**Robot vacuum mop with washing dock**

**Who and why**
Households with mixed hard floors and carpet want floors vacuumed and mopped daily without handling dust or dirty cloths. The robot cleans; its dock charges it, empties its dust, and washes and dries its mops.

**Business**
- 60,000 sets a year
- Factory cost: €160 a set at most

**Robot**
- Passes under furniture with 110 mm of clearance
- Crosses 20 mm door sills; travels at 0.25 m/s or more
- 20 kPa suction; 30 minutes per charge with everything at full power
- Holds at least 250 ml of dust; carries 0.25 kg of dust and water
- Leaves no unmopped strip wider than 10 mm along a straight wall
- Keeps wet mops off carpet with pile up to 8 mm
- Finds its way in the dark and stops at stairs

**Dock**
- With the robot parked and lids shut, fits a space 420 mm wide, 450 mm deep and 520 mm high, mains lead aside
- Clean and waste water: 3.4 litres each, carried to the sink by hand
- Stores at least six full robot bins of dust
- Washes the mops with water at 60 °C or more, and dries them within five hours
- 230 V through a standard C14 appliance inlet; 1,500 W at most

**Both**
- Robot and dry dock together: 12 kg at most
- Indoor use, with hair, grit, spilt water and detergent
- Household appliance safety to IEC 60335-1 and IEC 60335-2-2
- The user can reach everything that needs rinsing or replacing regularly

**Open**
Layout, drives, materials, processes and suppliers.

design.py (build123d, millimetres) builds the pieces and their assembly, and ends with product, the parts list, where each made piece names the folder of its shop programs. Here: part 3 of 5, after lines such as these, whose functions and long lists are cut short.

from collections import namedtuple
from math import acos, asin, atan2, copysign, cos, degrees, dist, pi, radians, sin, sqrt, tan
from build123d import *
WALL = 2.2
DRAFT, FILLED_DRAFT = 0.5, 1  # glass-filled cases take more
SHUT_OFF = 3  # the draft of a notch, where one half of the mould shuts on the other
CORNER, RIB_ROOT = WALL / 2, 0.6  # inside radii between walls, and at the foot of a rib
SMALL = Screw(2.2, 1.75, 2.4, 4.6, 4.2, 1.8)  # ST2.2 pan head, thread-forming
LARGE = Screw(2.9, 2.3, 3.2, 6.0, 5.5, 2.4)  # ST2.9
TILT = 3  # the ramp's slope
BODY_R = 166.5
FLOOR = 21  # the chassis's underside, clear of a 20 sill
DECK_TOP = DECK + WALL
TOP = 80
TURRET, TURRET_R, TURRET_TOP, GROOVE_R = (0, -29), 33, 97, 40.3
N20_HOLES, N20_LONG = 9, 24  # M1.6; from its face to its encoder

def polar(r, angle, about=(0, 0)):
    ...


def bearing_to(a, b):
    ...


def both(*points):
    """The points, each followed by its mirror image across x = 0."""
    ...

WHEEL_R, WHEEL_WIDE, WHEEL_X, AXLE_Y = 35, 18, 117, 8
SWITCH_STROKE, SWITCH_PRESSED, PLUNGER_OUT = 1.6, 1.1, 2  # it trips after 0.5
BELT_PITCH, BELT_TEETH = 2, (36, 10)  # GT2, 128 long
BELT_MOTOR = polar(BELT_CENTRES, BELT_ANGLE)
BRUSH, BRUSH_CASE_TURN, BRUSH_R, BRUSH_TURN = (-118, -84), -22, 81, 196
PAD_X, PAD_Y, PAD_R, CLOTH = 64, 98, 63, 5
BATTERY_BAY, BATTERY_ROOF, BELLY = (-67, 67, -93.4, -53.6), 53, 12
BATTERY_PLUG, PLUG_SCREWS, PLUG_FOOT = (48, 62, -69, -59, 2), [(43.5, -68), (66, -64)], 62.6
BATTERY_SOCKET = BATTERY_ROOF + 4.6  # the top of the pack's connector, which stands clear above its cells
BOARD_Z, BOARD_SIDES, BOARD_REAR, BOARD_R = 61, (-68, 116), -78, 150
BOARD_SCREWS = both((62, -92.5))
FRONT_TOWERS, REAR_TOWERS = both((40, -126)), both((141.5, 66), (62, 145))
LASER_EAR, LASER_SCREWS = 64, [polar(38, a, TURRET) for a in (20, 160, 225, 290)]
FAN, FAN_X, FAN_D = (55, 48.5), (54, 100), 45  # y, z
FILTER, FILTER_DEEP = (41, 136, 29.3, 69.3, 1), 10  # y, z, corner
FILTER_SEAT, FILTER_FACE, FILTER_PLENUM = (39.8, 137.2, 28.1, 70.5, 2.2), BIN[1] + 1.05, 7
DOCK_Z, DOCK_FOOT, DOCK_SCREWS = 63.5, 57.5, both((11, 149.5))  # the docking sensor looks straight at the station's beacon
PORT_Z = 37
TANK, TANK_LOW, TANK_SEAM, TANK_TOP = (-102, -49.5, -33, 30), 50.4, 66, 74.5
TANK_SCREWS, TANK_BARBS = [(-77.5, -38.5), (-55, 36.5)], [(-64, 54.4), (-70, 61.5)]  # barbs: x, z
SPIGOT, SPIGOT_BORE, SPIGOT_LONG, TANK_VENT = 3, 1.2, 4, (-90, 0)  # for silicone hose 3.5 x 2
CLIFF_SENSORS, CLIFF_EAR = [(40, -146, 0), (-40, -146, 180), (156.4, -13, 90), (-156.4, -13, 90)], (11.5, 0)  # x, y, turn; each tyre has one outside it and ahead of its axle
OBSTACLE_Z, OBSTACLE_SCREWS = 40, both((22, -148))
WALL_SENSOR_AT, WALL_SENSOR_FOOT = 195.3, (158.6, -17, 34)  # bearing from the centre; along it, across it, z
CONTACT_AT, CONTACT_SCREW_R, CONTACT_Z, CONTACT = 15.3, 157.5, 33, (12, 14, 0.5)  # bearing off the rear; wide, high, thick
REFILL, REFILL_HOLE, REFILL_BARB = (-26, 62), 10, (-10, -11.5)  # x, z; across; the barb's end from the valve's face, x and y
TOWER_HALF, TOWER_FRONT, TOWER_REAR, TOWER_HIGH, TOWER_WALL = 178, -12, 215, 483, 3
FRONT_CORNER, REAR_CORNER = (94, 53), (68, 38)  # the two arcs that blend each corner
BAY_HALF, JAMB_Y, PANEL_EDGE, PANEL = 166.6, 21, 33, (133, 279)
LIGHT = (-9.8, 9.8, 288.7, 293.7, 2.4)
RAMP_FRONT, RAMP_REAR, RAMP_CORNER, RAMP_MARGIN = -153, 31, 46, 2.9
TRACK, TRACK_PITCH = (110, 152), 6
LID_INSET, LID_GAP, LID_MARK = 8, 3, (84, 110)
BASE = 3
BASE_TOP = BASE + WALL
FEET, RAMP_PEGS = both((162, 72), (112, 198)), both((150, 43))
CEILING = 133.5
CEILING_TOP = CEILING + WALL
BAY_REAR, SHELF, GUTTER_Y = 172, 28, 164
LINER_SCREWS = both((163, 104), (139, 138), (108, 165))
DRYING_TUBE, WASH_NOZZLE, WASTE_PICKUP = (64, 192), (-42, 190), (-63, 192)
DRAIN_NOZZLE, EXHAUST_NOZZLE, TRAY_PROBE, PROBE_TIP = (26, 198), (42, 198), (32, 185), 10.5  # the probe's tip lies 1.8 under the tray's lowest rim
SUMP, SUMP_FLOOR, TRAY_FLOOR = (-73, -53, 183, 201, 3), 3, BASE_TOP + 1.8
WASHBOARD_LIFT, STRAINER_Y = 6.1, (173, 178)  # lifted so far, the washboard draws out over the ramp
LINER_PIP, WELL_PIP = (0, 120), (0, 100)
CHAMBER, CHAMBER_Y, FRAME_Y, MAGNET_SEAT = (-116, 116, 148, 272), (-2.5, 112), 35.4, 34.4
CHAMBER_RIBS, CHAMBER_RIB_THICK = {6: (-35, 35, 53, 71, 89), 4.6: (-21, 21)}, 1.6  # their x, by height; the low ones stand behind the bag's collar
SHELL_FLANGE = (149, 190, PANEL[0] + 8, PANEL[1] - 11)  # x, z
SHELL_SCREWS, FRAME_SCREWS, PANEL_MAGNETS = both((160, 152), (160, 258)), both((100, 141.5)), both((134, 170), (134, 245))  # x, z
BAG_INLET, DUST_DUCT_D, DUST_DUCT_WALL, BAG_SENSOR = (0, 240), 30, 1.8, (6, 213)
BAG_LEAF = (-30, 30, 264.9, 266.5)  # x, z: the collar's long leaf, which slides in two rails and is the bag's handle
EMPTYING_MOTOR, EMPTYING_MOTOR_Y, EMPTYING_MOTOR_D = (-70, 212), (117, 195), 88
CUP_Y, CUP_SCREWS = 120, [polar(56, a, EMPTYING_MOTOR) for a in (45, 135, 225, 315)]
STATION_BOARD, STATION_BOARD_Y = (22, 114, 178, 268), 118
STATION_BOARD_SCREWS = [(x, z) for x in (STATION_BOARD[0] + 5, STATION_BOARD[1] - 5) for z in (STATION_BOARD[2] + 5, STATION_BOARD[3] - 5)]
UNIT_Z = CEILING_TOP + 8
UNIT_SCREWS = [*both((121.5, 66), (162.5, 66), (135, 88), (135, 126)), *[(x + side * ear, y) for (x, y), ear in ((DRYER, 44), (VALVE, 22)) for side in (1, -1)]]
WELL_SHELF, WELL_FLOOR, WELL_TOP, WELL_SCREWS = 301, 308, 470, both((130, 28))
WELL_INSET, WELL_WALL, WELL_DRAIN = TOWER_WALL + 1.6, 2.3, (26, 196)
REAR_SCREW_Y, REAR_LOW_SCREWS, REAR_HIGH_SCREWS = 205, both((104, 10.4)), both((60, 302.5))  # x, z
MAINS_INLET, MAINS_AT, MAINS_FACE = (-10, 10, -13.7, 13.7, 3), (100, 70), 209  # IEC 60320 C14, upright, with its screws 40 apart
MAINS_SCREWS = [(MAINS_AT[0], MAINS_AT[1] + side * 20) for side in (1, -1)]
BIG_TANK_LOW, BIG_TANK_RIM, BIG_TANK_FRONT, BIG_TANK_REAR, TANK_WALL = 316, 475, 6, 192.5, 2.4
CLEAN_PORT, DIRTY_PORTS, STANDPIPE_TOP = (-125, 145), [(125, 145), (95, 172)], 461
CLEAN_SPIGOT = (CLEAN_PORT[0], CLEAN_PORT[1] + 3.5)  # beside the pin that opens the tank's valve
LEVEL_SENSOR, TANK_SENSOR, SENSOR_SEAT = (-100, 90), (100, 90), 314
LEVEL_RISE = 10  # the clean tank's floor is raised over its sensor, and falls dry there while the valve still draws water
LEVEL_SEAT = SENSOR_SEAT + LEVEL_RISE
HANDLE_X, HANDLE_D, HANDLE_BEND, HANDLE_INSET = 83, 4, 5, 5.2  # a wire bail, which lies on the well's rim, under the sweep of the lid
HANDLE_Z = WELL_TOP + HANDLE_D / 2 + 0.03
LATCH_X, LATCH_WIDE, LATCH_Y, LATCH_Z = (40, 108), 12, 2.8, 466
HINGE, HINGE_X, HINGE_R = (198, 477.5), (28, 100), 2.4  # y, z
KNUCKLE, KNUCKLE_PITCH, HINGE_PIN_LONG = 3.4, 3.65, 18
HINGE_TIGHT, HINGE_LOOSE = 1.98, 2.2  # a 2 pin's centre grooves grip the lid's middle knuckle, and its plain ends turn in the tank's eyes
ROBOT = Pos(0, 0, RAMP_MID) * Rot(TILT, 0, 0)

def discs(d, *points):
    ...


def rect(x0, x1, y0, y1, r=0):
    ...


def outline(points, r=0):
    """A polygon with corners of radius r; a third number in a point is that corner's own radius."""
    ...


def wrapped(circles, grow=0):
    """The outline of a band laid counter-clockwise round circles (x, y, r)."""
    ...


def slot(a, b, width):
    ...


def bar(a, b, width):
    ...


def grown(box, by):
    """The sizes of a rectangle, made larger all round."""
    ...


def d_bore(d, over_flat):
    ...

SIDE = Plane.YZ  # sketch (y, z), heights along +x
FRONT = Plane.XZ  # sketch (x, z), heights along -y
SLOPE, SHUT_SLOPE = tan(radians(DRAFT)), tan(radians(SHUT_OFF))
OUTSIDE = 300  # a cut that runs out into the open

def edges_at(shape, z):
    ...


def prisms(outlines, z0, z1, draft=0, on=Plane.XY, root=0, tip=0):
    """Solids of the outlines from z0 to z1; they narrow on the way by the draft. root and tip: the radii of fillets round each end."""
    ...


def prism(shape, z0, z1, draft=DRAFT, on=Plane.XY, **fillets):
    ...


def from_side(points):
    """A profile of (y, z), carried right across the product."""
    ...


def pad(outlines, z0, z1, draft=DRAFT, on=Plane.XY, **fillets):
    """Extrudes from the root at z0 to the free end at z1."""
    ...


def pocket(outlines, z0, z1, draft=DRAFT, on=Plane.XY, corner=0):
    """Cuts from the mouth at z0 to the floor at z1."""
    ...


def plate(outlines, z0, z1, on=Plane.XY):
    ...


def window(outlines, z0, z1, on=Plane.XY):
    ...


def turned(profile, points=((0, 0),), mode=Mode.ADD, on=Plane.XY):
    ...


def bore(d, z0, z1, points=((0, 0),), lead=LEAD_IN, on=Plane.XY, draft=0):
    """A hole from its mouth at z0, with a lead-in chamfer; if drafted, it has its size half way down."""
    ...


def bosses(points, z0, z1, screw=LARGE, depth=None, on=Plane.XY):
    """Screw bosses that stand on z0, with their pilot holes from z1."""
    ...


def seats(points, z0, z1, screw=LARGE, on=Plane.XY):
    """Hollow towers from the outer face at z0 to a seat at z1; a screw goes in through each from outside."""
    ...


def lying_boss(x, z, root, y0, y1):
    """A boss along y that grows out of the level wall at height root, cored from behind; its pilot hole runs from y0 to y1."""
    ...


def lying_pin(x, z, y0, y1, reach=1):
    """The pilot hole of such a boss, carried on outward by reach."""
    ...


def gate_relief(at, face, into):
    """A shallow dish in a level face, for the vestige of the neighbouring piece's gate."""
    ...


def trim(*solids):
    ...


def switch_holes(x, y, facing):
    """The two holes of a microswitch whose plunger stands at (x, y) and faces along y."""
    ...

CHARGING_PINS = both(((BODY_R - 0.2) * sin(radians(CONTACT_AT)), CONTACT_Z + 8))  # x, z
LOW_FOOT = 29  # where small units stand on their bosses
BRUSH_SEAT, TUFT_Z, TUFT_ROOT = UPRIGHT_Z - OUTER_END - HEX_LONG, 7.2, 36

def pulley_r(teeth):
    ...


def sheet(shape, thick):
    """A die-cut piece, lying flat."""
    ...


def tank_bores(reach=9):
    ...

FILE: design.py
def make_water_tank():
    ears = [slot((x, y), (x, copysign(20, y)), 6.4) for x, y in TANK_SCREWS]
    with BuildPart() as part:
        pad(rect(*TANK, 4), TANK_SEAM, TANK_LOW)
        plate(ears, TANK_SEAM, TANK_SEAM - 2)
        turned([(0, -TANK[2] - 1), (SPIGOT / 2 + 0.1, -TANK[2] - 1), (SPIGOT / 2, -TANK[2] + SPIGOT_LONG), (0, -TANK[2] + SPIGOT_LONG)], TANK_BARBS, on=FRONT)
        pocket(rect(*grown(TANK, -1.6), 2.4), TANK_SEAM, TANK_LOW + 1.6)
        add(tank_bores(), mode=Mode.SUBTRACT)
        window(discs(SMALL.clear, *TANK_SCREWS), TANK_SEAM - 3, TANK_SEAM + 1)
    return part.part


def make_water_tank_top():
    with BuildPart() as part:
        pad(rect(*TANK, 4), TANK_SEAM, TANK_TOP)
        plate(rect(*grown(TANK, -1.65), 2.35), TANK_SEAM + 1, TANK_SEAM - 1.5)  # the welding tongue
        pocket(rect(*grown(TANK, -2.7), 1.3), TANK_SEAM - 1.5, TANK_TOP - 1.6)
        window(discs(3, TANK_VENT), TANK_SEAM, TANK_TOP + 1)
    return part.part


CONTACT_BEND, CONTACT_FACE = 1.5, BODY_R - 0.2 - CONTACT_SCREW_R


def make_charge_contact():
    """About its screw; the face looks along +y."""
    wide, high, thick = CONTACT
    with BuildPart() as part:
        plate(outline([(-4, 0), (CONTACT_FACE, 0, CONTACT_BEND + thick), (CONTACT_FACE, high), (CONTACT_FACE - thick, high), (CONTACT_FACE - thick, thick, CONTACT_BEND), (-4, thick)]),
              -wide / 2, wide / 2, on=SIDE)
        window(discs(SMALL.clear), -1, 1)
    return part.part


def board_plan():
    return discs(2 * BOARD_R) & rect(*BOARD_SIDES, -200, BOARD_REAR)


def make_main_board():
    return sheet(board_plan() - discs(LARGE.clear, *FRONT_TOWERS) - discs(SMALL.clear, *BOARD_SCREWS), 1.6)


# ---- Station ----------------------------------------------------------------------------------------
FRONT_STEP, REAR_STEP = ((large - small) * cos(radians(45)) for large, small in (FRONT_CORNER, REAR_CORNER))
TOWER_SEAM = TOWER_REAR - REAR_CORNER[0] + REAR_STEP  # where shell and rear cover meet, at the widest
BAY_PLAN = [(BAY_HALF + 1, -40), (BAY_HALF + 1, 75), (142, 125), (72, 186)]
PORT_HIGH = (ROBOT * Pos(0, BAY_REAR, PORT_Z)).position.Z
DUCT_START = (ROBOT * Pos(0, BAY_REAR, PORT_Z)).position.Y + 0.9


def tower_corners(inset):
    """The arcs of the +x side, as centre, radius, start and span. Each corner is blended from two; the side widens toward the rear by the shell's draft."""
    lean = DRAFT + 0.05
    front = (TOWER_HALF - FRONT_CORNER[1], TOWER_FRONT + FRONT_CORNER[0] - FRONT_STEP)
    rear = (front[0] + (FRONT_CORNER[1] - REAR_CORNER[1]) / cos(radians(lean)) + (TOWER_SEAM - front[1]) * tan(radians(lean)), TOWER_SEAM)
    return [((front[0] - FRONT_STEP, front[1] + FRONT_STEP), FRONT_CORNER[0] - inset, -90, 45), (front, FRONT_CORNER[1] - inset, -45, 45 - lean),
            (rear, REAR_CORNER[1] - inset, -lean, 45 + lean), ((rear[0] - REAR_STEP, rear[1] - REAR_STEP), REAR_CORNER[0] - inset, 45, 45)]


def tower_plan(inset=0):
    with BuildSketch() as sketch:
        with BuildLine():
            arcs = [CenterArc(*corner) for corner in tower_corners(inset)]
            Line(arcs[1] @ 1, arcs[2] @ 0)
            mirror(about=Plane.YZ)
            for end in (arcs[0] @ 0, arcs[3] @ 1):
                Line(end, (-end.X, end.Y))
        make_face()
    return sketch.sketch


def tower(inset=0):
    return prism(tower_plan(inset), 0, TOWER_HIGH + 5, 0)


def under_ramp(lower=0):
    """All that lies so far under the plane on which the robot stands."""
    return ROBOT * prism(rect(-300, 300, -300, 300), -60, -lower, 0)


def shell_top(y):
    """A point (y, z) of the shell's upper edge, which has draft toward the front."""
    return y, TOWER_HIGH + 0.4 - (TOWER_SEAM - y) * 1.1 * SLOPE


def shell_foot(y):
    return y, BASE + (TOWER_SEAM - y) * 1.1 * SLOPE


def shelf_root(piece):
    """The edges in which the tank well's shelf meets the tower's wall."""
    wall = tower_plan(TOWER_WALL).wire()
    return piece.edges().filter_by(lambda edge: edge.length > 4 and all(abs(p.Z - WELL_SHELF + 1.2) < 2 and wall.distance_to((p.X, p.Y, 0)) < 0.01 for p in edge.positions((0, 0.5, 1))))


def make_tower_shell():
    front, seam, rise = TOWER_FRONT - 3, TOWER_SEAM, 1.1 * SLOPE
    low, high = PANEL
    with BuildPart() as part:
        add(tower() - tower(TOWER_WALL))
        trim(from_side([shell_foot(seam), shell_top(seam), shell_top(front), (front, high + 0.5), (PANEL_EDGE, high + 0.5 - (PANEL_EDGE - front) * rise, 9),
                        (PANEL_EDGE, low - 0.4), (JAMB_Y, low - 0.55), shell_foot(JAMB_Y)]))
        pocket(rect(-BAY_HALF, BAY_HALF, -5, low - 0.3), -JAMB_Y + 1, -JAMB_Y - 8, on=FRONT)
        # inside: the lap to the rear cover, flanges behind the panel, a shelf for the tank well and ledges that stand on the base
        add(prism(tower_plan(TOWER_WALL / 2 - 0.05) & rect(-200, 200, seam - 2.9, seam + 1), 0, TOWER_HIGH + 5, 0), mode=Mode.SUBTRACT)
        ledges = [prism(rect(s * SHELL_FLANGE[0], s * SHELL_FLANGE[1], *SHELL_FLANGE[2:]), -PANEL_EDGE, -FRAME_Y, 0, FRONT) for s in (1, -1)]
        ledges += [prism(rect(s * 171, s * 190, BASE_TOP - 0.02, BASE_TOP + 2.4), -31, -60, DRAFT, FRONT) for s in (1, -1)]
        shelf = from_side([(front, WELL_SHELF - 2.6), (38, WELL_SHELF - 2.1), (38, WELL_SHELF - 0.09), (front, WELL_SHELF + 0.4)])
        add([s & tower(1) for s in (*ledges, shelf)])
        fillet(shelf_root(part.part), TOWER_WALL / 4)
        window([wrapped([(x, y, LARGE.clear / 2), (x, y + 14, LARGE.clear / 2 + 0.2)]) for x, y in WELL_SCREWS], WELL_SHELF - 4, WELL_SHELF + 1)
        window(discs(LARGE.clear, *SHELL_SCREWS), -PANEL_EDGE + 1, -FRAME_Y - 1, FRONT)
        window(rect(*grown(LIGHT, 0.1)), -TOWER_FRONT + 1, -TOWER_FRONT - TOWER_WALL - 0.1, FRONT)
    return part.part


def make_rear_cover():
    seam, rear, rise = TOWER_SEAM, TOWER_REAR + 3, 1.1 * SLOPE
    x, z = EMPTYING_MOTOR
    hinge_relief = [(rear, WELL_TOP + 0.8), (HINGE[0] + 4, WELL_TOP + 1), (HINGE[0] - 1, TOWER_HIGH)]  # the lids swing back over it
    with BuildPart() as part:
        add((tower() - tower(TOWER_WALL)) & from_side([(seam + 0.05, BASE), (rear, BASE + (rear - seam) * rise), *hinge_relief, (seam + 0.05, TOWER_HIGH + 0.4)]))
        plate((tower_plan(TOWER_WALL / 2 + 0.05) - tower_plan(TOWER_WALL)) & rect(-200, 200, seam - 2.7, seam + 0.1), BASE + 3, TOWER_HIGH - 0.5)
        shelf = from_side([(rear, WELL_SHELF - 2.5), (186, WELL_SHELF - 2.2), (186, WELL_SHELF - 0.08), (rear, WELL_SHELF + 0.22)]) & tower(1)
        add(shelf - prism(rect(-80, 80, 290, 310), -180, -220, -DRAFT, FRONT))
        fillet(shelf_root(part.part), TOWER_WALL / 4)
        seats(REAR_LOW_SCREWS + REAR_HIGH_SCREWS, -TOWER_REAR + 0.2, -REAR_SCREW_Y, on=FRONT)
        vents = [slot((x - 32, z + k * 7), (x + 32, z + k * 7), 3) for k in range(-5, 6)] + [slot((30, 150 + k * 7), (90, 150 + k * 7), 3) for k in range(5)]
        window(vents, -TOWER_REAR - 1, -TOWER_REAR + TOWER_WALL + 0.5, FRONT)
        recess = lambda grow: Pos(*MAINS_AT) * rect(*grown((-12, 12, -26, 26, 4), grow))
        pad(recess(2.6), -TOWER_REAR + 1, -MAINS_FACE + 2.6, on=FRONT)
        pocket(recess(0), -TOWER_REAR, -MAINS_FACE, on=FRONT)
        pad([discs(LARGE.boss, p) for p in MAINS_SCREWS], -MAINS_FACE + 2.6, -MAINS_FACE + 8.6, on=FRONT)
        bore(LARGE.pilot, -MAINS_FACE, -MAINS_FACE + 7.4, MAINS_SCREWS, on=FRONT)
        window(Pos(*MAINS_AT) * rect(*grown(MAINS_INLET, 0.2)), -MAINS_FACE - 1, -MAINS_FACE + 3, FRONT)
    return part.part


def make_front_panel():
    front, edge, rise = TOWER_FRONT - 3, PANEL_EDGE - 0.6, 1.1 * SLOPE
    low, high = PANEL
    with BuildPart() as part:
        add(tower() - tower(TOWER_WALL))
        trim(from_side([(front, low + (edge - front) * rise), (edge, low), (edge, high - 1.5, 8), (edge - 9, high - 0.7), (front, high - 0.7 - (edge - 9 - front) * rise)]))
        posts = prisms([discs(11.2, p) for p in PANEL_MAGNETS], -TOWER_FRONT, -MAGNET_SEAT + 2.05, DRAFT, FRONT)
        add([post & tower(1) for post in posts])
        add([room & tower(TOWER_WALL) for room in prisms([discs(7, p) for p in PANEL_MAGNETS], -MAGNET_SEAT + 2.05, -TOWER_FRONT, DRAFT, FRONT)], mode=Mode.SUBTRACT)
        window(discs(8.1, *PANEL_MAGNETS), -MAGNET_SEAT + 2.05, -MAGNET_SEAT + 4.05, FRONT)
    return part.part


def make_light_guide():
    back = -TOWER_FRONT - TOWER_WALL - 0.05
    with BuildPart() as part:
        plate(rect(*LIGHT), -TOWER_FRONT, back, FRONT)
        plate(rect(*grown(LIGHT, 2)), back, back - 1.2, FRONT)
    return part.part


def make_ramp():
    tail = 52
    plan = lambda inset: outline([(-TOWER_HALF + inset, RAMP_FRONT + inset, RAMP_CORNER - inset), (TOWER_HALF - inset, RAMP_FRONT + inset, RAMP_CORNER - inset),
                                  (TOWER_HALF - inset, RAMP_REAR - inset), (-TOWER_HALF + inset, RAMP_REAR - inset)])
    crown = lambda drop: prism(outline([(-162.5, -drop), (162.5, -drop), (130, 16.25 - drop), (-130, 16.25 - drop)]), -60, 200, 0, FRONT)
    with BuildPart() as part:
        pad(plan(0), 0, RAMP_MARGIN)
        add(prism(plan(0), 0, 16) & crown(0))
        trim(under_ramp())
        plate([rect(s * 138, s * (TOWER_HALF - 0.1), RAMP_REAR - 3, tail, 2.5) for s in (1, -1)], 0, RAMP_MARGIN)  # these lie under the base
        turned([(0, 0), (3.03, 0), (3.03, BASE_TOP + 0.2), (2.4, BASE_TOP + 0.8), (0, BASE_TOP + 0.8)], RAMP_PEGS)
        pocket([discs(2.8, p) for p in RAMP_PEGS], 0, BASE_TOP - 0.6)
        columns, rows = (-150, -126, -108, -60, 0, 60, 108, 126, 150), (-128, -90, -50, -12, 8, RAMP_REAR - 1.5)  # ribs beneath
        cells = prisms([rect(a + 0.7, b - 0.7, c + 0.7, d - 0.7) for a, b in zip(columns, columns[1:]) for c, d in zip(rows, rows[1:])], 0, 14, DRAFT)
        add(Compound(cells) & under_ramp(2.4) & crown(2.5), mode=Mode.SUBTRACT)
        grooves = [rect(s * TRACK[0], s * TRACK[1], y, y + TRACK_PITCH / 2) for s in (1, -1) for y in range(RAMP_FRONT + 22, RAMP_REAR - 6, TRACK_PITCH)]
        add([ROBOT * groove for groove in prisms(grooves, 1, -0.5, 6)], mode=Mode.SUBTRACT)
        chock = outline([(AXLE_Y - 6.5, -0.7), (AXLE_Y - sqrt(WHEEL_R ** 2 - (WHEEL_R - 1.5) ** 2), 1.5), (AXLE_Y - 21, -0.7)])  # touches the tyre's lugs, and keeps the parked robot on its contacts; if it lies in a gap between lugs, the wheel can roll some 5 out, and its motor must drive it back
        add([ROBOT * prism(chock, s * (TRACK[0] + 1), s * (WHEEL_X + WHEEL_WIDE / 2), 0, SIDE) for s in (1, -1)])
    return part.part


def tray_plan(grow=0):
    half = [(131 + grow, RAMP_REAR + 3 - grow), (131 + grow, 125 + 0.4 * grow), (77 + grow, 171 + 0.4 * grow), (77 + grow, 204 + grow)]
    return outline([(x, y, 6 + grow * (-1 if k in (2, 5) else 1)) for k, (x, y) in enumerate(half + [(-x, y) for x, y in half[::-1]])])


def base_pins(reach=1):
    return [lying_pin(x, z, REAR_SCREW_Y, REAR_SCREW_Y - 10, reach) for x, z in REAR_LOW_SCREWS]


def make_base():
    """Only its two front corners show."""
    with BuildPart() as part:
        plate(tower_plan(TOWER_WALL + 0.3) & rect(-200, 200, RAMP_REAR + 0.3, 250), BASE, BASE_TOP)
        plate([outline([(s * 157, 11, 2), (s * (BAY_HALF - 0.3), 11, 2), (s * (BAY_HALF - 0.3), 40), (s * 157, 40)]) for s in (1, -1)], BASE, BASE_TOP)
        plate(tray_plan(1.8) - tray_plan(0.2), BASE_TOP, BASE_TOP + 2.8)
        for x, z in REAR_LOW_SCREWS:
            lying_boss(x, z, BASE_TOP, REAR_SCREW_Y, REAR_SCREW_Y - 10)
        window([discs(LARGE.clear, *LINER_SCREWS), discs(6, *RAMP_PEGS), rect(*grown(SUMP, 1.9))], BASE - 1, BASE_TOP + 1)
    return part.part


def make_wash_tray():
    """A smooth basin that can be wiped out, and that drains to a sump under the pickup"""
    with BuildPart() as part:
        add(prism(tray_plan(), BASE_TOP, 30, -DRAFT) & under_ramp(0.8))
        pad(rect(*grown(SUMP, 1.6)), BASE_TOP, SUMP_FLOOR - 1.8)
        pocket(tray_plan(-1.6), 30, TRAY_FLOOR)
        pocket(rect(*SUMP), TRAY_FLOOR, SUMP_FLOOR)
    return part.part


def make_washboard():
    """It lies in the tray and lifts out for rinsing, with the mud and hair that its strainer keeps from the sump"""
    floor, (x, y) = TRAY_FLOOR + 1.5, WASH_NOZZLE
    # the hot water fills this gutter, and wells up into each pad at its two low ends
    gutter = lambda half: outline([(-PAD_X - half, PAD_Y + 11 - half), (-PAD_X + half, PAD_Y + 11 - half), (-PAD_X + half, GUTTER_Y - half), (PAD_X - half, GUTTER_Y - half),
                                   (PAD_X - half, PAD_Y + 11 - half), (PAD_X + half, PAD_Y + 11 - half), (PAD_X + half, GUTTER_Y + half), (x + half, GUTTER_Y + half),
                                   (x + half, y + half), (x - half, y + half), (x - half, GUTTER_Y + half), (-PAD_X - half, GUTTER_Y + half)], 1.5)
    with BuildPart() as part:
        plate([tray_plan(-2.2) & rect(-200, 200, 0, STRAINER_Y[1] + 1.5), rect(x - 5, x + 5, GUTTER_Y, y + 5, 2)], TRAY_FLOOR, floor)
        for centre in both((PAD_X, PAD_Y)):  # the pads scrub themselves on these ribs
            add([rib & under_ramp() for rib in prisms([slot(polar(12, a, centre), polar(56, a, centre), 1.6) for a in range(150, 450, 60)], floor, 30, DRAFT)])
        add((prism(gutter(4.3), floor, 30) - prism(gutter(2.6), 30, floor)) & under_ramp())
        pad([rect(u - 0.75, u + 0.75, *STRAINER_Y) for u in range(-72, 73, 3) if abs(u - x) > 5], floor, floor + 6)
    return part.part


def liner_holes(reach=8):
    """The emptying port, the contacts, the refill nozzle and the beacon's window."""
    holes = [((0, PORT_Z), discs(DUST_DUCT_D + 0.3)), *[(p, discs(6.3)) for p in CHARGING_PINS], (REFILL, discs(8)), ((0, DOCK_Z), rect(-13, 13, -5, 5, 2))]
    return [Pos((ROBOT * Pos(x, BAY_REAR + WALL / 2, z)).position) * prism(shape, 2.5, -reach, 0, FRONT) for (x, z), shape in holes]


def liner_pins(reach=1):
    return [lying_pin(x, z, FRAME_Y + WALL, FRAME_Y + WALL + 10, reach) for x, z in FRAME_SCREWS]


def liner_notches():
    """The open front, and the notch that the wash tray passes through."""
    return [prism(rect(-OUTSIDE, OUTSIDE, -OUTSIDE, 32.4), 0, CEILING), prism(rect(-80.2, 80.2, 160, OUTSIDE), 0, SHELF, SHUT_OFF)]


def make_bay_liner():
    """The dark walls and ceiling of the bay."""
    def walls(grow, top, corner):
        half = [(x + grow * dx, y + grow * dy) for (x, y), (dx, dy) in zip(BAY_PLAN, ((1, 0), (1, 0.24), (0.8, 0.62), (0.65, 0.76)))]
        room = (prism(outline(half + [(-x, y) for x, y in half[::-1]]), BASE_TOP, top) & ROBOT * prism(rect(-200, 200, -100, BAY_REAR + grow), -50, 200, 0)).solid()
        return room.fillet(corner, edges_at(room, top))

    shelf_front = BAY_REAR * cos(radians(TILT))
    with BuildPart() as part:
        add(walls(WALL, CEILING_TOP, 1.5) - walls(0, CEILING, CORNER))
        trim(prism(tower_plan(TOWER_WALL + 0.7), 0, CEILING_TOP, 0))
        add(liner_notches(), mode=Mode.SUBTRACT)
        gate_relief((0, FRAME_Y + WALL / 2), CEILING_TOP, -1)
        plate(outline([(-78.8, shelf_front + 1), (78.8, shelf_front + 1), (78.8, 207, 5), (-78.8, 207, 5)]), SHELF, SHELF + WALL)
        fillet(edges_at(part.part, SHELF + WALL).filter_by(Axis.X).sort_by(Axis.Y)[0], CORNER)
        for x, y in LINER_SCREWS:
            plate(bar((x, y), polar(10, bearing_to((x, y), (0, 0)), (x, y)), 7) - outline([*BAY_PLAN, *[(-x, y) for x, y in BAY_PLAN[::-1]]]), BASE_TOP, BASE_TOP + WALL)
        pad([discs(LARGE.boss + 1.2, p) for p in LINER_SCREWS], BASE_TOP, BASE_TOP + 10)
        bore(LARGE.pilot, BASE_TOP, BASE_TOP + 8.5, LINER_SCREWS)
        # spigots for warm air, hot water, waste water, the tank well's drain and the air pump's exhaust
        for at, r, below in ((DRYING_TUBE, 11, 0), (WASH_NOZZLE, 2.4, 0), (WASTE_PICKUP, 4.2, SHELF - SUMP_FLOOR - 1.8), (DRAIN_NOZZLE, 2.4, 0), (EXHAUST_NOZZLE, 2.4, 0)):
            lean = 0.01 * below
            turned([(r - 1.2, SHELF - below), (r + 0.2 - lean, SHELF - below), (r + 0.2, SHELF), (r + 0.2, SHELF + WALL), (r, SHELF + WALL), (r - 0.1, SHELF + 10), (r - 1.2, SHELF + 10)], [at])
            pocket(discs(2 * r - 2.3 + 0.018 * (below + 10), at), SHELF - below, SHELF + 10)
        window(discs(8.1, TRAY_PROBE), SHELF - 1, SHELF + 3)
        add(liner_holes(3), mode=Mode.SUBTRACT)
        for x, z in FRAME_SCREWS:
            lying_boss(x, z, CEILING_TOP, FRAME_Y + WALL, FRAME_Y + WALL + 10)
        pad([rect(x - 0.9, x + 0.9, 60, 108) for x in (-60, 60)], CEILING_TOP, CHAMBER[2] + 0.18, root=RIB_ROOT)
        turned([(0, CEILING_TOP), (2.2, CEILING_TOP), (2, CHAMBER[2] + 0.18), (0, CHAMBER[2] + 0.18)], [LINER_PIP])  # gate pip
        bosses(UNIT_SCREWS, CEILING_TOP, UNIT_Z, depth=8.6)
    return part.part


def make_port_gasket():
    return sheet(rect(-21, 21, PORT_Z - 19, PORT_Z + 19, 5) - rect(-16, 16, PORT_Z - 14, PORT_Z + 15, 3), 8)


def make_bag_chamber():
    """Heights run along -y. Its frame carries the tower shell, and walls the mains parts off from ceiling to shelf"""
    mouth, rear = (-y for y in CHAMBER_Y)
    frame, back = -FRAME_Y, -FRAME_Y - WALL
    with BuildPart() as part:
        pad(rect(*CHAMBER, 12), frame, mouth, on=FRONT, root=CORNER)
        pad(rect(*CHAMBER, 12), back, rear, on=FRONT, root=CORNER, tip=WALL)
        plate(rect(-171.2, 171.2, CEILING_TOP + 0.05, WELL_SHELF - 2.4, 1) - slot((0, WELL_SHELF - 5), (0, WELL_SHELF), 3), frame, back, FRONT)  # the notch passes the light's lead
        pocket(rect(*grown(CHAMBER, -2.1), 10), mouth, rear + 2.4, on=FRONT, corner=CORNER)
        pad([discs(LARGE.boss + 0.2, p) for p in SHELL_SCREWS], back, frame - 9.5, on=FRONT)
        bore(LARGE.pilot, frame, frame - 8.3, SHELL_SCREWS, on=FRONT)
        plate(discs(10.8, *PANEL_MAGNETS), frame, -MAGNET_SEAT + 1.9, FRONT)
        window(discs(8.1, *PANEL_MAGNETS), -MAGNET_SEAT, -MAGNET_SEAT + 2, FRONT)
        window(discs(LARGE.clear, *FRAME_SCREWS), frame + 1, back - 1, FRONT)
        _, half, low, _ = BAG_LEAF
        rail = [(half - 3.5, low), (half + 0.2, low), (half + 0.2, CHAMBER[3] - 1.5), (half + 2.4, CHAMBER[3] - 1.5), (half + 2.4, low - 2.2), (half - 3.5, low - 2.2)]
        pad([outline([(s * x, z) for x, z in rail]) for s in (1, -1)], rear + 2.4, rear + 60, on=FRONT)
        for high, places in CHAMBER_RIBS.items():  # they brace the rear wall against the suction
            pad([rect(x - CHAMBER_RIB_THICK / 2, x + CHAMBER_RIB_THICK / 2, CHAMBER[2] + 2, CHAMBER[3] - 2) for x in places], rear + 2.4, rear + 2.4 + high, on=FRONT, root=RIB_ROOT)
        window(discs(8.1, BAG_SENSOR), rear - 1, rear + 3, FRONT)
        # the suction outlet's grille with its ribs, and the dust inlet
        grille = (discs(60, EMPTYING_MOTOR) - discs(14, EMPTYING_MOTOR)) - [bar(polar(40, a, EMPTYING_MOTOR), polar(-40, a, EMPTYING_MOTOR), 2.6) for a in range(0, 180, 45)]
        window(grille, rear - 1, rear + 3, FRONT)
        plate([bar(polar(32, a, EMPTYING_MOTOR), polar(42 if 90 < a < 270 else 54, a, EMPTYING_MOTOR), 1.4) for a in range(0, 360, 45)], rear + 2.4, rear + 5.3, FRONT)
        r = DUST_DUCT_D / 2
        turned([(0, rear + 16), (r - 0.1, rear + 16), (r + 0.05, rear + 2.4, CORNER), (r + 4, rear + 2.4), (r + 4, rear), (r + 2.1, rear, CORNER), (r + 2, rear - 6), (0, rear - 6)], [BAG_INLET], on=FRONT)
        turned([(0, rear + 16), (r - 1.8, rear + 16), (r - 2, rear), (r + 0.04, rear), (r + 0.1, rear - 6), (0, rear - 6)], [BAG_INLET], Mode.SUBTRACT, FRONT)
        bosses(CUP_SCREWS, rear, -CUP_Y, depth=8.8, on=FRONT)
        bosses(STATION_BOARD_SCREWS, rear, -STATION_BOARD_Y, SMALL, 6.6, FRONT)
    return part.part


DOOR_Y = CHAMBER_Y[0] - 1.4


def make_bag_door():
    """The front panel holds it shut by four pips, and its ribs bear 20 kPa of suction"""
    with BuildPart() as part:
        plate(rect(*grown(CHAMBER, 1), 13), -DOOR_Y, -DOOR_Y + 2, FRONT)
        pad(rect(*grown(CHAMBER, -2.25), 10), -DOOR_Y, -DOOR_Y - 6.5, on=FRONT, root=1)
        pocket(rect(*grown(CHAMBER, -3.9), 8.4), -DOOR_Y - 6.5, -DOOR_Y, on=FRONT, corner=1)
        pad([rect(x - 0.8, x + 0.8, CHAMBER[2] + 3.2, CHAMBER[3] - 3.2) for x in (-90, -63, -36, 36, 63, 90)], -DOOR_Y, -DOOR_Y - 11, on=FRONT, root=RIB_ROOT)
        pad([rect(x - 0.8, x + 0.8, *z) for x in (-12, 12) for z in ((CHAMBER[2] + 3.2, 199), (221, CHAMBER[3] - 3.2))], -DOOR_Y, -DOOR_Y - 8.5, on=FRONT, root=RIB_ROOT)
        pad([discs(3, p) for p in both((77, 160), (77, 260))], -DOOR_Y + 2, -TOWER_FRONT - TOWER_WALL - 0.03, on=FRONT)
        pad(rect(-32, 32, 198, 222, 8), -DOOR_Y, -DOOR_Y - 9, on=FRONT, root=1)
        pocket([rect(s * 1.1, s * 30, 200, 220, 6) for s in (1, -1)], -DOOR_Y + 2, -DOOR_Y - 7, on=FRONT, corner=1)  # finger wells
    return part.part


def make_motor_filter():
    """Open-cell foam between the grille's ribs, which keeps dirt from the motor if a bag bursts"""
    return sheet(discs(65), 5)


def make_door_gasket():
    return sheet(rect(*grown(CHAMBER, 1), 13) - rect(*grown(CHAMBER, -2.2), 10), 2)


MOTOR_RING = 5


def make_motor_ring():
    """z runs from the motor's end face into the motor"""
    r = EMPTYING_MOTOR_D / 2
    with BuildPart() as part:
        face, bead = 0.2 - MOTOR_RING, -MOTOR_RING - 0.9
        turned([(32, face), (36.8, face), (37.4, bead), (38.6, bead), (39.2, face), (r + 4.2, face, 1.5), (r + 4.2, 8), (r - 0.5, 8), (r - 0.5, 0), (32, 0)])
    return part.part


def cup_notch():
    """For the motor's lead."""
    return prism(rect(EMPTYING_MOTOR_D / 2 - 3, OUTSIDE, -4.6, 4.6), 0, EMPTYING_MOTOR_Y[0] + 48 - CUP_Y, SHUT_OFF)


def make_motor_cup():
    """About the motor's axis, from its rim"""
    r, deep = EMPTYING_MOTOR_D / 2 + 4.5, EMPTYING_MOTOR_Y[1] + MOTOR_RING - CUP_Y
    ears = [(x - EMPTYING_MOTOR[0], z - EMPTYING_MOTOR[1]) for x, z in CUP_SCREWS]
    with BuildPart() as part:
        turned([(r, 0), (r + WALL, 0), (r + WALL - 0.75, deep + WALL, 3), (0, deep + WALL), (0, deep), (r - 0.72, deep, CORNER)])
        plate([slot(p, polar(r + 3, bearing_to((0, 0), p)), 8) - discs(2 * r + 2) for p in ears], 0, WALL)
        add(cup_notch(), mode=Mode.SUBTRACT)
        window([discs(LARGE.clear, *ears), discs(5, *[polar(ring, a) for ring, step in ((10, 60), (18, 30), (26, 20)) for a in range(0, 360, step)])], -1, deep + 3)
    return part.part


def dust_duct_half(side):
    """Half of the duct from the bay's port to the bag. A tongue on the left half is welded into a step in the right one"""
    r, back, bend, wall = DUST_DUCT_D / 2, 194, 18, DUST_DUCT_WALL
    with BuildPart() as part:
        with BuildLine(SIDE) as path:
            FilletPolyline((DUCT_START, PORT_HIGH), (back, PORT_HIGH), (back, BAG_INLET[1]), (CHAMBER_Y[1] + 0.05, BAG_INLET[1]), radius=bend)
        with BuildSketch(Plane((0, DUCT_START, PORT_HIGH), x_dir=(1, 0, 0), z_dir=(0, 1, 0))):
            Circle(r)
            add(rect(0, -side * r, -r, r), mode=Mode.SUBTRACT)
            if side > 0:
                add(rect(0, -1, wall / 2 - r, r - wall / 2))
            else:
                add(rect(0, -1.05, wall / 2 - r - 0.04, r - wall / 2 + 0.04), mode=Mode.SUBTRACT)
            Circle(r - wall, mode=Mode.SUBTRACT)
            add(rect(0, -1, wall - r, r - wall), mode=Mode.SUBTRACT)
        sweep(path=path.line)
    return part.part


def dust_duct_mouths():
    """The bore, carried on past both ends."""
    return [prism(discs(DUST_DUCT_D - 2 * DUST_DUCT_WALL, (0, z)), -y - 1, 0, 0, FRONT) for y, z in ((DUCT_START, PORT_HIGH), (CHAMBER_Y[1], BAG_INLET[1]))]


def make_left_dust_duct():
    return dust_duct_half(1)


def make_right_dust_duct():
    return dust_duct_half(-1)


DRYING_TUBE_SIZE, DRYING_TUBE_ENDS = (25, 1.4), (SHELF + WALL + 0.05, UNIT_Z + 2)


def make_drying_tube():
    d, wall = DRYING_TUBE_SIZE
    with BuildPart() as part:
        plate(discs(d) - discs(d - 2 * wall), *DRYING_TUBE_ENDS)
    return part.part


def well_pins(reach=1):
    return [lying_pin(x, z, REAR_SCREW_Y, REAR_SCREW_Y - 10, reach) for x, z in REAR_HIGH_SCREWS]


PORT_TOP, PORT_FOOT = BIG_TANK_LOW - 2.8, WELL_FLOOR - 9

def make_tank_well():
    """Only its dark rim shows, round the lids."""
    floor, guide = WELL_FLOOR + 2.4, BIG_TANK_LOW + 16
    play = 3 + (BIG_TANK_RIM - BIG_TANK_LOW) * SLOPE - 0.6  # from a tank's rim to the ribs that locate its foot
    with BuildPart() as part:
        pad(tower_plan(WELL_INSET), WELL_TOP, WELL_FLOOR, tip=2)
        pocket(tower_plan(WELL_INSET + WELL_WALL), WELL_TOP, floor, corner=CORNER)
        pad([rect(x - 0.8, x + 0.8, *y) for x, *y in both((25, 12, 186), (75, 12, 186), (150, 30, 180))], floor, BIG_TANK_LOW, root=RIB_ROOT)
        for sensor, seat in ((LEVEL_SENSOR, LEVEL_SEAT), (TANK_SENSOR, SENSOR_SEAT)):  # these bring the sensors up to the tanks
            pad(discs(29, sensor), floor, seat + 1.6)
            pocket(discs(25, sensor), WELL_FLOOR, seat)
        # tapered ribs lead each tank onto its ports
        wedge = lambda wall, edge: outline([(wall, floor), (edge, floor), (edge + copysign(0.1, wall - edge), BIG_TANK_LOW + 4), (edge + copysign(3.5, wall - edge), guide), (wall, guide)])
        for s in (1, -1):
            add([prism(rect(s * 58 - 0.9, s * 58 + 0.9, -20, 220), floor, guide) & prism(wedge(*y), -70, 70, 0, SIDE)
                 for y in ((TOWER_FRONT + WELL_INSET + 2.3, BIG_TANK_FRONT + play), (TOWER_REAR - WELL_INSET - 2.3, BIG_TANK_REAR - play))])
            add([prism(rect(-180, 180, y - 0.9, y + 0.9), floor, guide) & prism(wedge(*x), 0, -200, 0, FRONT)
                 for y, x in ((100, (s * (TOWER_HALF - WELL_INSET - 1.8), s * (TOWER_HALF + 0.45 - LID_INSET - play))), (30, (0, s * (LID_GAP / 2 + play))), (170, (0, s * (LID_GAP / 2 + play))))])
        bosses(WELL_SCREWS, WELL_FLOOR, WELL_SHELF, depth=8.2)
        pad([rect(x - 0.9, x + 0.9, 187, 196) for x in (-110, -90, 90, 110)], WELL_FLOOR, WELL_SHELF)
        pad([rect(x - 0.9, x + 0.9, -3.5, 8) for x in (-70, 70)], WELL_FLOOR, WELL_SHELF + 0.3)
        for x, z in REAR_HIGH_SCREWS:
            lying_boss(x, z, WELL_FLOOR, REAR_SCREW_Y, REAR_SCREW_Y - 10)
        turned([(0, WELL_FLOOR), (2.2, WELL_FLOOR), (2, PORT_FOOT), (0, PORT_FOOT)], [WELL_PIP])  # gate pip
        # the dirty tank's standpipes go over two nipples, and a pin opens the clean tank's valve
        turned([(0, floor), (8, floor), (8, PORT_TOP), (4.95, PORT_TOP), (4.9, BIG_TANK_LOW + 2), (4.3, BIG_TANK_LOW + 7), (0, BIG_TANK_LOW + 7)], DIRTY_PORTS)
        turned([(0, WELL_FLOOR), (5.7, WELL_FLOOR), (5.6, floor + 0.4), (0, floor + 0.4)], DIRTY_PORTS, Mode.SUBTRACT)
        turned([(5.6, floor), (8, floor), (8, PORT_TOP), (5.6, PORT_TOP)], [CLEAN_PORT])
        pad(discs(2.6, CLEAN_PORT), floor, BIG_TANK_LOW + 4)
        for places, r in (([CLEAN_SPIGOT, DIRTY_PORTS[0], WELL_DRAIN], 2.6), (DIRTY_PORTS[1:], 4.2)):  # spigots for hoses of 4 and 7 bore
            turned([(0, floor), (r, floor), (r - 0.1, PORT_FOOT), (0, PORT_FOOT)], places)
            turned([(0, floor), (r - 0.9, floor), (r - 1.05, PORT_FOOT), (0, PORT_FOOT)], places, Mode.SUBTRACT)
        for port, r in zip(DIRTY_PORTS, (2.6, 4.2)):
            turned([(r - 0.9, floor), (r, floor), (r + 0.01, floor + 1), (r - 0.9, floor + 1)], [port])
            turned([(0, floor), (r - 0.9, floor), (r - 0.88, PORT_TOP), (3.33, PORT_TOP), (3.42, BIG_TANK_LOW + 7), (0, BIG_TANK_LOW + 7)], [port], Mode.SUBTRACT)
    return part.part


def make_port_ring():
    """Closed-cell sponge, which an empty tank's weight and the suction can squeeze."""
    return sheet(discs(17) - discs(10), 4)


def tank_plan(inset=0, front=BIG_TANK_FRONT, rear=BIG_TANK_REAR):
    """The outline of the tank and lid on the +x side."""
    with BuildSketch() as sketch:
        add(tower_plan(LID_INSET + inset))
        add(rect(LID_GAP / 2 + inset, 200, front + inset, rear - inset), mode=Mode.INTERSECT)
        fillet([v for v in sketch.vertices() if v.X < 10], max(8 - inset, 1))
    return sketch.sketch


def hinge_pins(d, side=1, reach=0):
    """The pins' holes: the inner one opens toward the middle, the outer one outward."""
    return [prism(discs(d, HINGE), side * (x - out * 10), side * (x + out * (10 + reach)), 0, SIDE) for x, out in zip(HINGE_X, (-1, 1))]


HANDLE_ENDS = (BIG_TANK_FRONT - 0.4, BIG_TANK_REAR + 0.7)
LID_UNDER, LID_SKIRT = TOWER_HIGH - 3, BIG_TANK_RIM + 1.4


def handle_pins(side=1, reach=0):
    """The holes for the bail's front and rear ends."""
    return [prism(discs(HANDLE_D + 0.3, (side * HANDLE_X, HANDLE_Z)), -end + out * 0.3, -end - out * (10 + reach), 0, FRONT) for end, out in zip(HANDLE_ENDS, (-1, 1))]


def big_tank():
    """The open lid's rear edge stops on the backs of its four lugs"""
    y, z = HINGE
    wall, places = BIG_TANK_REAR - 4, [x + s * KNUCKLE_PITCH for x in HINGE_X for s in (1, -1)]
    eye = from_side([(y - HINGE_R, BIG_TANK_RIM), (y + HINGE_R, BIG_TANK_RIM), (y + HINGE_R - 0.04, z + HINGE_R, HINGE_R - 0.1), (y - HINGE_R + 0.04, z + HINGE_R, HINGE_R - 0.1)])
    bracket = lambda root, tip: from_side([(root, BIG_TANK_RIM), (root, BIG_TANK_RIM - 30), (tip + copysign(0.07, root - tip), BIG_TANK_RIM - 8), (tip, BIG_TANK_RIM)])
    pad(tank_plan(3), BIG_TANK_RIM, BIG_TANK_LOW)
    plate(tank_plan(0.1), BIG_TANK_RIM, BIG_TANK_RIM - 2)
    for profile, end in ((eye, z + 5), (bracket(wall, y + HINGE_R), BIG_TANK_RIM - 31)):
        add([prism(rect(x - KNUCKLE / 2, x + KNUCKLE / 2, wall - 2, y + 5), BIG_TANK_RIM, end) & profile for x in places])
    for root, near, tip in ((BIG_TANK_FRONT + 4, HANDLE_ENDS[0] + 0.2, TOWER_FRONT + HANDLE_INSET + HANDLE_BEND), (wall, HANDLE_ENDS[1] - 0.2, y)):  # eyes for the bail
        for end in (BIG_TANK_RIM + 2, HANDLE_Z - 4.2):
            pad(rect(HANDLE_X - 4.2, HANDLE_X + 4.2, near, tip), BIG_TANK_RIM, end)
        plate(rect(HANDLE_X - 4.2, HANDLE_X + 4.2, root, tip), BIG_TANK_RIM, BIG_TANK_RIM - 2.6)
        add([prism(rect(HANDLE_X + s * 2.1, HANDLE_X + s * 4.1, -20, 220), BIG_TANK_RIM, BIG_TANK_RIM - 31) & bracket(root, tip) for s in (1, -1)])
    pad([rect(x + u - 0.9, x + u + 0.9, LATCH_Y + 0.2, BIG_TANK_FRONT + 4) for x in LATCH_X for u in (-4.5, 0, 4.5)], BIG_TANK_RIM, LATCH_Z)  # the lid's latches hook under these
    pocket(tank_plan(3 + TANK_WALL), BIG_TANK_RIM, BIG_TANK_LOW + TANK_WALL)
    add(hinge_pins(HINGE_LOOSE) + handle_pins(), mode=Mode.SUBTRACT)


def make_tank_handle():
    """A bail, sprung into the tank's two eyes. A finger lifts it at the rear, where the cover is cut down, and the tank is carried shut"""
    front, rear = TOWER_FRONT + HANDLE_INSET, TOWER_REAR - HANDLE_INSET
    with BuildPart() as part:
        with BuildLine() as path:
            arcs = [CenterArc(*corner) for corner in tower_corners(HANDLE_INSET)]
            Line(arcs[1] @ 1, arcs[2] @ 0)
            for end, y, arc_end in zip(HANDLE_ENDS, (front, rear), (arcs[0] @ 0, arcs[3] @ 1)):
                FilletPolyline((HANDLE_X, end), (HANDLE_X, y), arc_end, radius=HANDLE_BEND)
        with BuildSketch(Plane((HANDLE_X, HANDLE_ENDS[0], 0), z_dir=(0, -1, 0))):
            Circle(HANDLE_D / 2)
        sweep(path=path.wire())
    return part.part


def make_dirty_tank():
    """Two standpipes: air is drawn from one, and waste water rises through the other."""
    with BuildPart() as part:
        big_tank()
        turned([(0, BIG_TANK_LOW + 1), (7.25, BIG_TANK_LOW + 1), (5.9, STANDPIPE_TOP), (0, STANDPIPE_TOP)], DIRTY_PORTS)
        pocket([discs(10.6, p) for p in DIRTY_PORTS], BIG_TANK_LOW, STANDPIPE_TOP)
        pad(discs(12, TANK_SENSOR), BIG_TANK_LOW + TANK_WALL, BIG_TANK_LOW + 4.2)
        bore(7.92, BIG_TANK_LOW, BIG_TANK_LOW + 2.2, [TANK_SENSOR])  # for the magnet that tells the station the tank is in
    return part.part


def make_clean_tank():
    with BuildPart() as part:
        big_tank()
        mirror(about=Plane.YZ, mode=Mode.REPLACE)
        pad(discs(16, CLEAN_PORT), BIG_TANK_LOW + TANK_WALL, BIG_TANK_LOW + 5)
        bore(12, BIG_TANK_LOW + 5, BIG_TANK_LOW, [CLEAN_PORT])  # the valve's seat
        pad(discs(36 + 2 * TANK_WALL, LEVEL_SENSOR), BIG_TANK_LOW, BIG_TANK_LOW + LEVEL_RISE + TANK_WALL, 8, tip=3)  # the dome over the level sensor
        pocket(discs(36, LEVEL_SENSOR), BIG_TANK_LOW, BIG_TANK_LOW + LEVEL_RISE, 8, corner=1)
        pocket(rect(-66, -62, BIG_TANK_REAR - 8, BIG_TANK_REAR + 2), BIG_TANK_RIM + 1, BIG_TANK_RIM - 1.2)  # air comes in here, under the gasket, as water is drawn
    return part.part


def latch_blades(side=1, reach=0):
    """The room over each latch's barb: the inner one opens toward the middle, the outer one outward."""
    return [prism(rect(LATCH_Y, LATCH_Y + 2.2, LATCH_Z - 0.05, LID_UNDER), side * (x - out * (LATCH_WIDE / 2 + 1)), side * (x + out * (LATCH_WIDE / 2 + reach)), 0, SIDE) for x, out in zip(LATCH_X, (-1, 1))]


def make_dirty_lid():
    """Two latches hold its gasket squeezed by 30%. A deep spigot stiffens it, and props the tank's walls against the vacuum."""
    y, z = HINGE
    latch = from_side([(LATCH_Y + v, h) for v, h in ((-1.7, LID_UNDER), (0, LID_UNDER), (0, LATCH_Z - 0.05), (1, LATCH_Z - 0.05), (1, LATCH_Z - 0.7), (-0.2, LATCH_Z - 4), (-0.3, LATCH_Z - 9), (-1.49, LATCH_Z - 9))])
    knuckle = from_side([(y - HINGE_R, LID_UNDER + 1), (y + HINGE_R, LID_UNDER + 1), (y + HINGE_R - 0.04, z - HINGE_R, HINGE_R - 0.1), (y - HINGE_R + 0.04, z - HINGE_R, HINGE_R - 0.1)])
    with BuildPart() as part:
        plate(tank_plan(0, TOWER_FRONT, TOWER_REAR), LID_UNDER, TOWER_HIGH)
        fillet(part.faces().sort_by(Axis.Z)[-1].edges(), 0.8)
        pad(tank_plan(0.3), LID_UNDER, LID_SKIRT)  # the skirt seals on the tank's rim
        pocket(tank_plan(2.3), LID_SKIRT, LID_UNDER)
        add(prism(tank_plan(3.35 + TANK_WALL), LID_UNDER, LATCH_Z, 1.5) - prism(tank_plan(5.15 + TANK_WALL + 0.12), LATCH_Z, LID_UNDER, DRAFT))  # spigot, latches and a notch for the bail
        add([prism(rect(x - LATCH_WIDE / 2, x + LATCH_WIDE / 2, -5, 8), LID_UNDER, LATCH_Z - 10) & latch for x in LATCH_X])
        window(rect(HANDLE_X - 2.6, HANDLE_X + 7.4, y - 1.2, TOWER_REAR, 1), LID_UNDER - 1, TOWER_HIGH + 1)
        window([discs(26.5, LID_MARK) - discs(24.5, LID_MARK), discs(14, LID_MARK)], TOWER_HIGH - 0.3, TOWER_HIGH + 1)
        places = [x + s * 2 * KNUCKLE_PITCH for x in HINGE_X for s in (1, 0, -1)]  # knuckles and their ribs
        add([prism(rect(x - KNUCKLE / 2, x + KNUCKLE / 2, y - 5, y + 5), LID_UNDER + 1, z - 5) & knuckle for x in places])
        add([prism(rect(x - 1.1, x + 1.1, 10, y), LID_UNDER, z - 5) & from_side([(20, LID_UNDER + 0.1), (120, LID_SKIRT + 0.3), (y - 1.5, LID_SKIRT + 0.3), (y - 1.5, LID_UNDER + 0.1)]) for x in places])
        add(hinge_pins(HINGE_TIGHT), mode=Mode.SUBTRACT)
    return part.part


def make_clean_lid():
    return mirror(make_dirty_lid(), Plane.YZ)


def make_lid_gasket():
    return sheet(tank_plan(0.3) - tank_plan(3.5), 2)


def make_station_board():
    """About its lower left corner, as seen from the rear."""
    x0, x1, z0, z1 = STATION_BOARD
    return sheet(rect(0, x1 - x0, 0, z1 - z0, 2) - discs(SMALL.clear, *[(x - x0, z - z0) for x, z in STATION_BOARD_SCREWS]), 1.6)


# ---- Bought parts, to their catalogue sizes ------------------------------------------------

def lathed(profile):
    with BuildPart() as part:
        turned(profile)
    return part.part


def ring(bore_d, outside, long):
    return lathed([(bore_d / 2, 0), (outside / 2, 0), (outside / 2, long), (bore_d / 2, long)])


def pan_screw(d, head, high, long, pointed=True):
    tip = [(0.1 * d, -long), (d / 2, 0.8 * d - long)] if pointed else [(d / 2 - 0.2, -long), (d / 2, 0.2 - long)]
    with BuildPart() as part:
        turned([(0, -long), *tip, (d / 2, 0), (head / 2, 0), (head / 2, 0.55 * high), (0.33 * head, high), (0, high)])
        window([rect(-0.27 * head, 0.27 * head, -0.06 * head, 0.06 * head), rect(-0.06 * head, 0.06 * head, -0.27 * head, 0.27 * head)], 0.45 * high, high)
    return part.part


def tapping(screw, long):
    return pan_screw(screw.d, screw.head, screw.head_high, long)


def dowel(d, long):
    return lathed([(0, 0), (0.4 * d, 0), (d / 2, 0.1 * d), (d / 2, long - 0.1 * d), (0.4 * d, long), (0, long)])


def make_clip():
    with BuildPart() as part:
        plate(discs(7) - discs(3.2) - rect(0, 4, -1.3, 1.3), 0, 0.6)
    return part.part


def can_motor(sizes, thread, boss, shaft, encoder=False):
    """The face lies at z = 0, the can below it."""
    can, long, holes = sizes
    with BuildPart() as part:
        turned([(0, 1.5), (boss / 2, 1.5), (boss / 2, 0), (can / 2, 0, 0.6), (can / 2, -long, 0.6), (3.2, -long), (3.2, -long - 1), (0, -long - 1)])
        window(discs(thread, (holes / 2, 0), (-holes / 2, 0)), 0, -4)
        window(discs(shaft + 0.02), 1.5, -long)
        plate(rect(-3, 3, 6, 9), -long, -long - 1.2)  # both leads leave here
        if encoder:
            plate(discs(can - 1), -long - 1, -long - 2.2)
            plate([discs(12), rect(-4, 4, 7, 11)], -long - 2.2, -long - 5.6)  # magnet disc and socket
    return part.part


def make_n20():
    with BuildPart() as part:
        plate(rect(-6, 6, -5, 5), 0, -9)
        plate(discs(12) & rect(-6, 6, -5, 5), -9, -N20_LONG)
        plate(rect(-6, 6, -5, 5), -N20_LONG, -N20_LONG - 1.2)  # the encoder's board and magnet
        plate(discs(9), -N20_LONG - 1.2, -N20_LONG - 3.6)
        plate(discs(4), 0, 0.7)
        window(discs(1.6, (N20_HOLES / 2, 0), (-N20_HOLES / 2, 0)), 0, -2.4)
    return part.part


def make_n20_shaft():
    with BuildPart() as part:
        plate(discs(3), 0.7, 1.95)
        plate(d_bore(3, 2.5), 1.95, 10)
    return part.part


def make_belt():
    large, small = (pulley_r(teeth) for teeth in BELT_TEETH)
    circles = [(0, 0, large), (*BELT_MOTOR, small)]
    with BuildPart() as part:
        plate(wrapped(circles, 0.7) - wrapped(circles), 7.6, 12.9)
    return part.part


def make_tuft():
    stations = ((TUFT_ROOT, TUFT_Z, 1.5, 1.5), (42, TUFT_Z, 1.5, 1.5), (50, 4.4, 1.7, 1.4), (58, 2.4, 2, 1.3), (68, 1.3, 2.3, 1.1), (BRUSH_R, 1.05, 2.6, 1))  # r, z, half wide, half high
    with BuildPart() as part:
        for r, z, wide, high in stations:
            with BuildSketch(SIDE.offset(r)):
                with Locations((0, z)):
                    Ellipse(wide + 0.001, high)
        loft(ruled=True)
    return part.part


def make_microswitch():
    """The plunger leaves its face at y = 0, toward +y."""
    with BuildPart() as part:
        plate(rect(-6.4, 6.4, -6.5, 0, 0.4) - discs(2.3, *switch_holes(0, 0, 1)) - rect(-1.5, 1.5, -1.1 - SWITCH_STROKE, 0), 0, 5.8)
    return part.part


def make_plunger():
    """Drawn fully out."""
    with BuildPart() as part:
        plate(outline([(-1.45, -1), (1.45, -1), (1.45, PLUNGER_OUT, 0.6), (-1.45, PLUNGER_OUT, 0.6)]), 1.8, 4)
    return part.part


def make_battery():
    """Eight cells in two layers of four, sleeved with their protection board."""
    x0, x1, y0, y1 = grown(BATTERY_BAY, -0.6)
    low = BELLY + WALL
    with BuildPart() as part:
        plate(rect(y0 + 0.3, y1 - 0.3, low, BATTERY_ROOF - 0.3, 9.4), x0, x1, SIDE)
        plate(rect(*grown(BATTERY_PLUG, -0.3)), BATTERY_ROOF - 6, BATTERY_SOCKET)
        window(rect(*grown(BATTERY_PLUG, -1.9)), BATTERY_SOCKET - 4, BATTERY_SOCKET)  # its socket
    return part.part


def make_battery_plug():
    """The pack slides onto it from below."""
    with BuildPart() as part:
        unit(rect(*grown(BATTERY_PLUG, -0.2)), BATTERY_SOCKET, PLUG_FOOT + 1.6, PLUG_SCREWS, PLUG_FOOT)
        plate(rect(*grown(BATTERY_PLUG[:4], -2.05)), BATTERY_SOCKET, BATTERY_SOCKET - 4)
    return part.part


def make_laser_base():
    local = [(x - TURRET[0], y - TURRET[1]) for x, y in LASER_SCREWS]
    nose = polar(42, -32)
    with BuildPart() as part:
        plate(discs(61), LASER_EAR - 3, DECK_TOP)
        plate([slot((0, 0), p, 7) for p in local], LASER_EAR - 2, LASER_EAR)
        plate(slot((0, 0), nose, 21), LASER_EAR - 1, LASER_EAR + 5)  # belt guard
        plate(discs(21, nose), BATTERY_ROOF + 3, LASER_EAR)  # belt motor
        window(discs(SMALL.clear, *local), LASER_EAR - 3, LASER_EAR + 1)
    return part.part


def make_laser_head():
    with BuildPart() as part:
        turned([(0, DECK_TOP), (10, DECK_TOP), (10, DECK_TOP + 1), (29, DECK_TOP + 1), (29, TURRET_TOP - 3.5, 1.5), (0, TURRET_TOP - 3.5)])
        window(discs(8, (-11, TOP + 6.5), (11, TOP + 6.5)), -22, -30, FRONT)  # laser and camera
    return part.part


def make_fan():
    """Heights are the robot's x; it draws through the bell and blows out of the rear."""
    r, (face, end) = FAN_D / 2, FAN_X
    with BuildPart() as part:
        turned([(0, face + 3), (4, face + 4), (8, face + 9), (11, face + 9), (14, face), (r, face), (r, end - 12), (r - 1.5, end - 12), (r - 1.5, face + 16), (14, face + 16), (14, end - 2), (0, end - 2)])
        plate([bar(polar(13, a), polar(r - 1, a), 1) for a in range(0, 360, 40)], face + 16, end - 12)
        plate(discs(34), end - 2, end)  # driver board
    return part.part


def make_filter():
    """Pleated media in a frame, behind a mesh; heights are the robot's x."""
    y0, y1, z0, z1, _ = FILTER
    back = FILTER_FACE - 1.2 - FILTER_PLENUM
    with BuildPart() as part:
        plate(rect(*FILTER), back - FILTER_DEEP, back, SIDE)
        window(rect(*grown(FILTER[:4], -2)), back - FILTER_DEEP, back - FILTER_DEEP + 0.6, SIDE)
        window([rect(y, y + 1.4, z0 + 2, z1 - 2) for y in range(y0 + 2, y1 - 3, 3)], back - FILTER_DEEP + 2, back, SIDE)
    return part.part


def unit(body, low, high, ears, foot, screw=SMALL):
    """A housing with drilled ears that lie on bosses at the height foot."""
    plate(body, low, high)
    middle = tuple(body.bounding_box().center())[:2]
    plate([slot(p, middle, screw.boss + 0.6) - discs(screw.clear, p) for p in ears], foot, foot + 1.6)


def make_cliff_sensor():
    with BuildPart() as part:
        unit(rect(-8, 8, -4, 4, 1.5), FLOOR + 0.2, LOW_FOOT + 5, [CLIFF_EAR], LOW_FOOT)
        window(discs(5, (-3.6, 0), (3.6, 0)), FLOOR, FLOOR + 1.5)
    return part.part


def make_obstacle_sensor():
    with BuildPart() as part:
        unit(rect(-27.5, 27.5, -162.5, -152, 1), OBSTACLE_Z, OBSTACLE_Z + 25, [], 0)
        plate([slot((x, y), (x, y - 6), 5.2) - discs(SMALL.clear, (x, y)) for x, y in OBSTACLE_SCREWS], OBSTACLE_Z, OBSTACLE_Z + 1.6)
        window(discs(8, (-19, 53.5), (0, 53.5), (19, 53.5)), 163, 161, FRONT)  # two line lasers and a camera
    return part.part


def make_dock_sensor():
    with BuildPart() as part:
        unit(rect(-13, 13, 153, 161.5, 1), DOCK_FOOT, DOCK_Z + 5, [], 0)
        plate([slot((x, y), (x, y + 5), 4) + discs(5.2, (x, y)) - discs(SMALL.clear, (x, y)) for x, y in DOCK_SCREWS], DOCK_FOOT, DOCK_FOOT + 1.6)
        window(discs(5, (-8.5, DOCK_Z), (0, DOCK_Z), (8.5, DOCK_Z)), -162, -159.5, FRONT)  # a receiver on each side of the emitter
    return part.part


def make_wall_sensor():
    """Along +x from the robot's centre."""
    along, across, foot = WALL_SENSOR_FOOT
    with BuildPart() as part:
        plate(rect(161.6, 166, -10, 10, 1), 47, 66)
        plate(rect(160, 162, across + 3, -6), foot, 58)
        plate(slot((along, across), (along + 1.4, across + 4), 5) - discs(SMALL.clear, (along, across)), foot, foot + 1.6)
        window(discs(5, (0, 52), (0, 61)), 165, 167, SIDE)
    return part.part
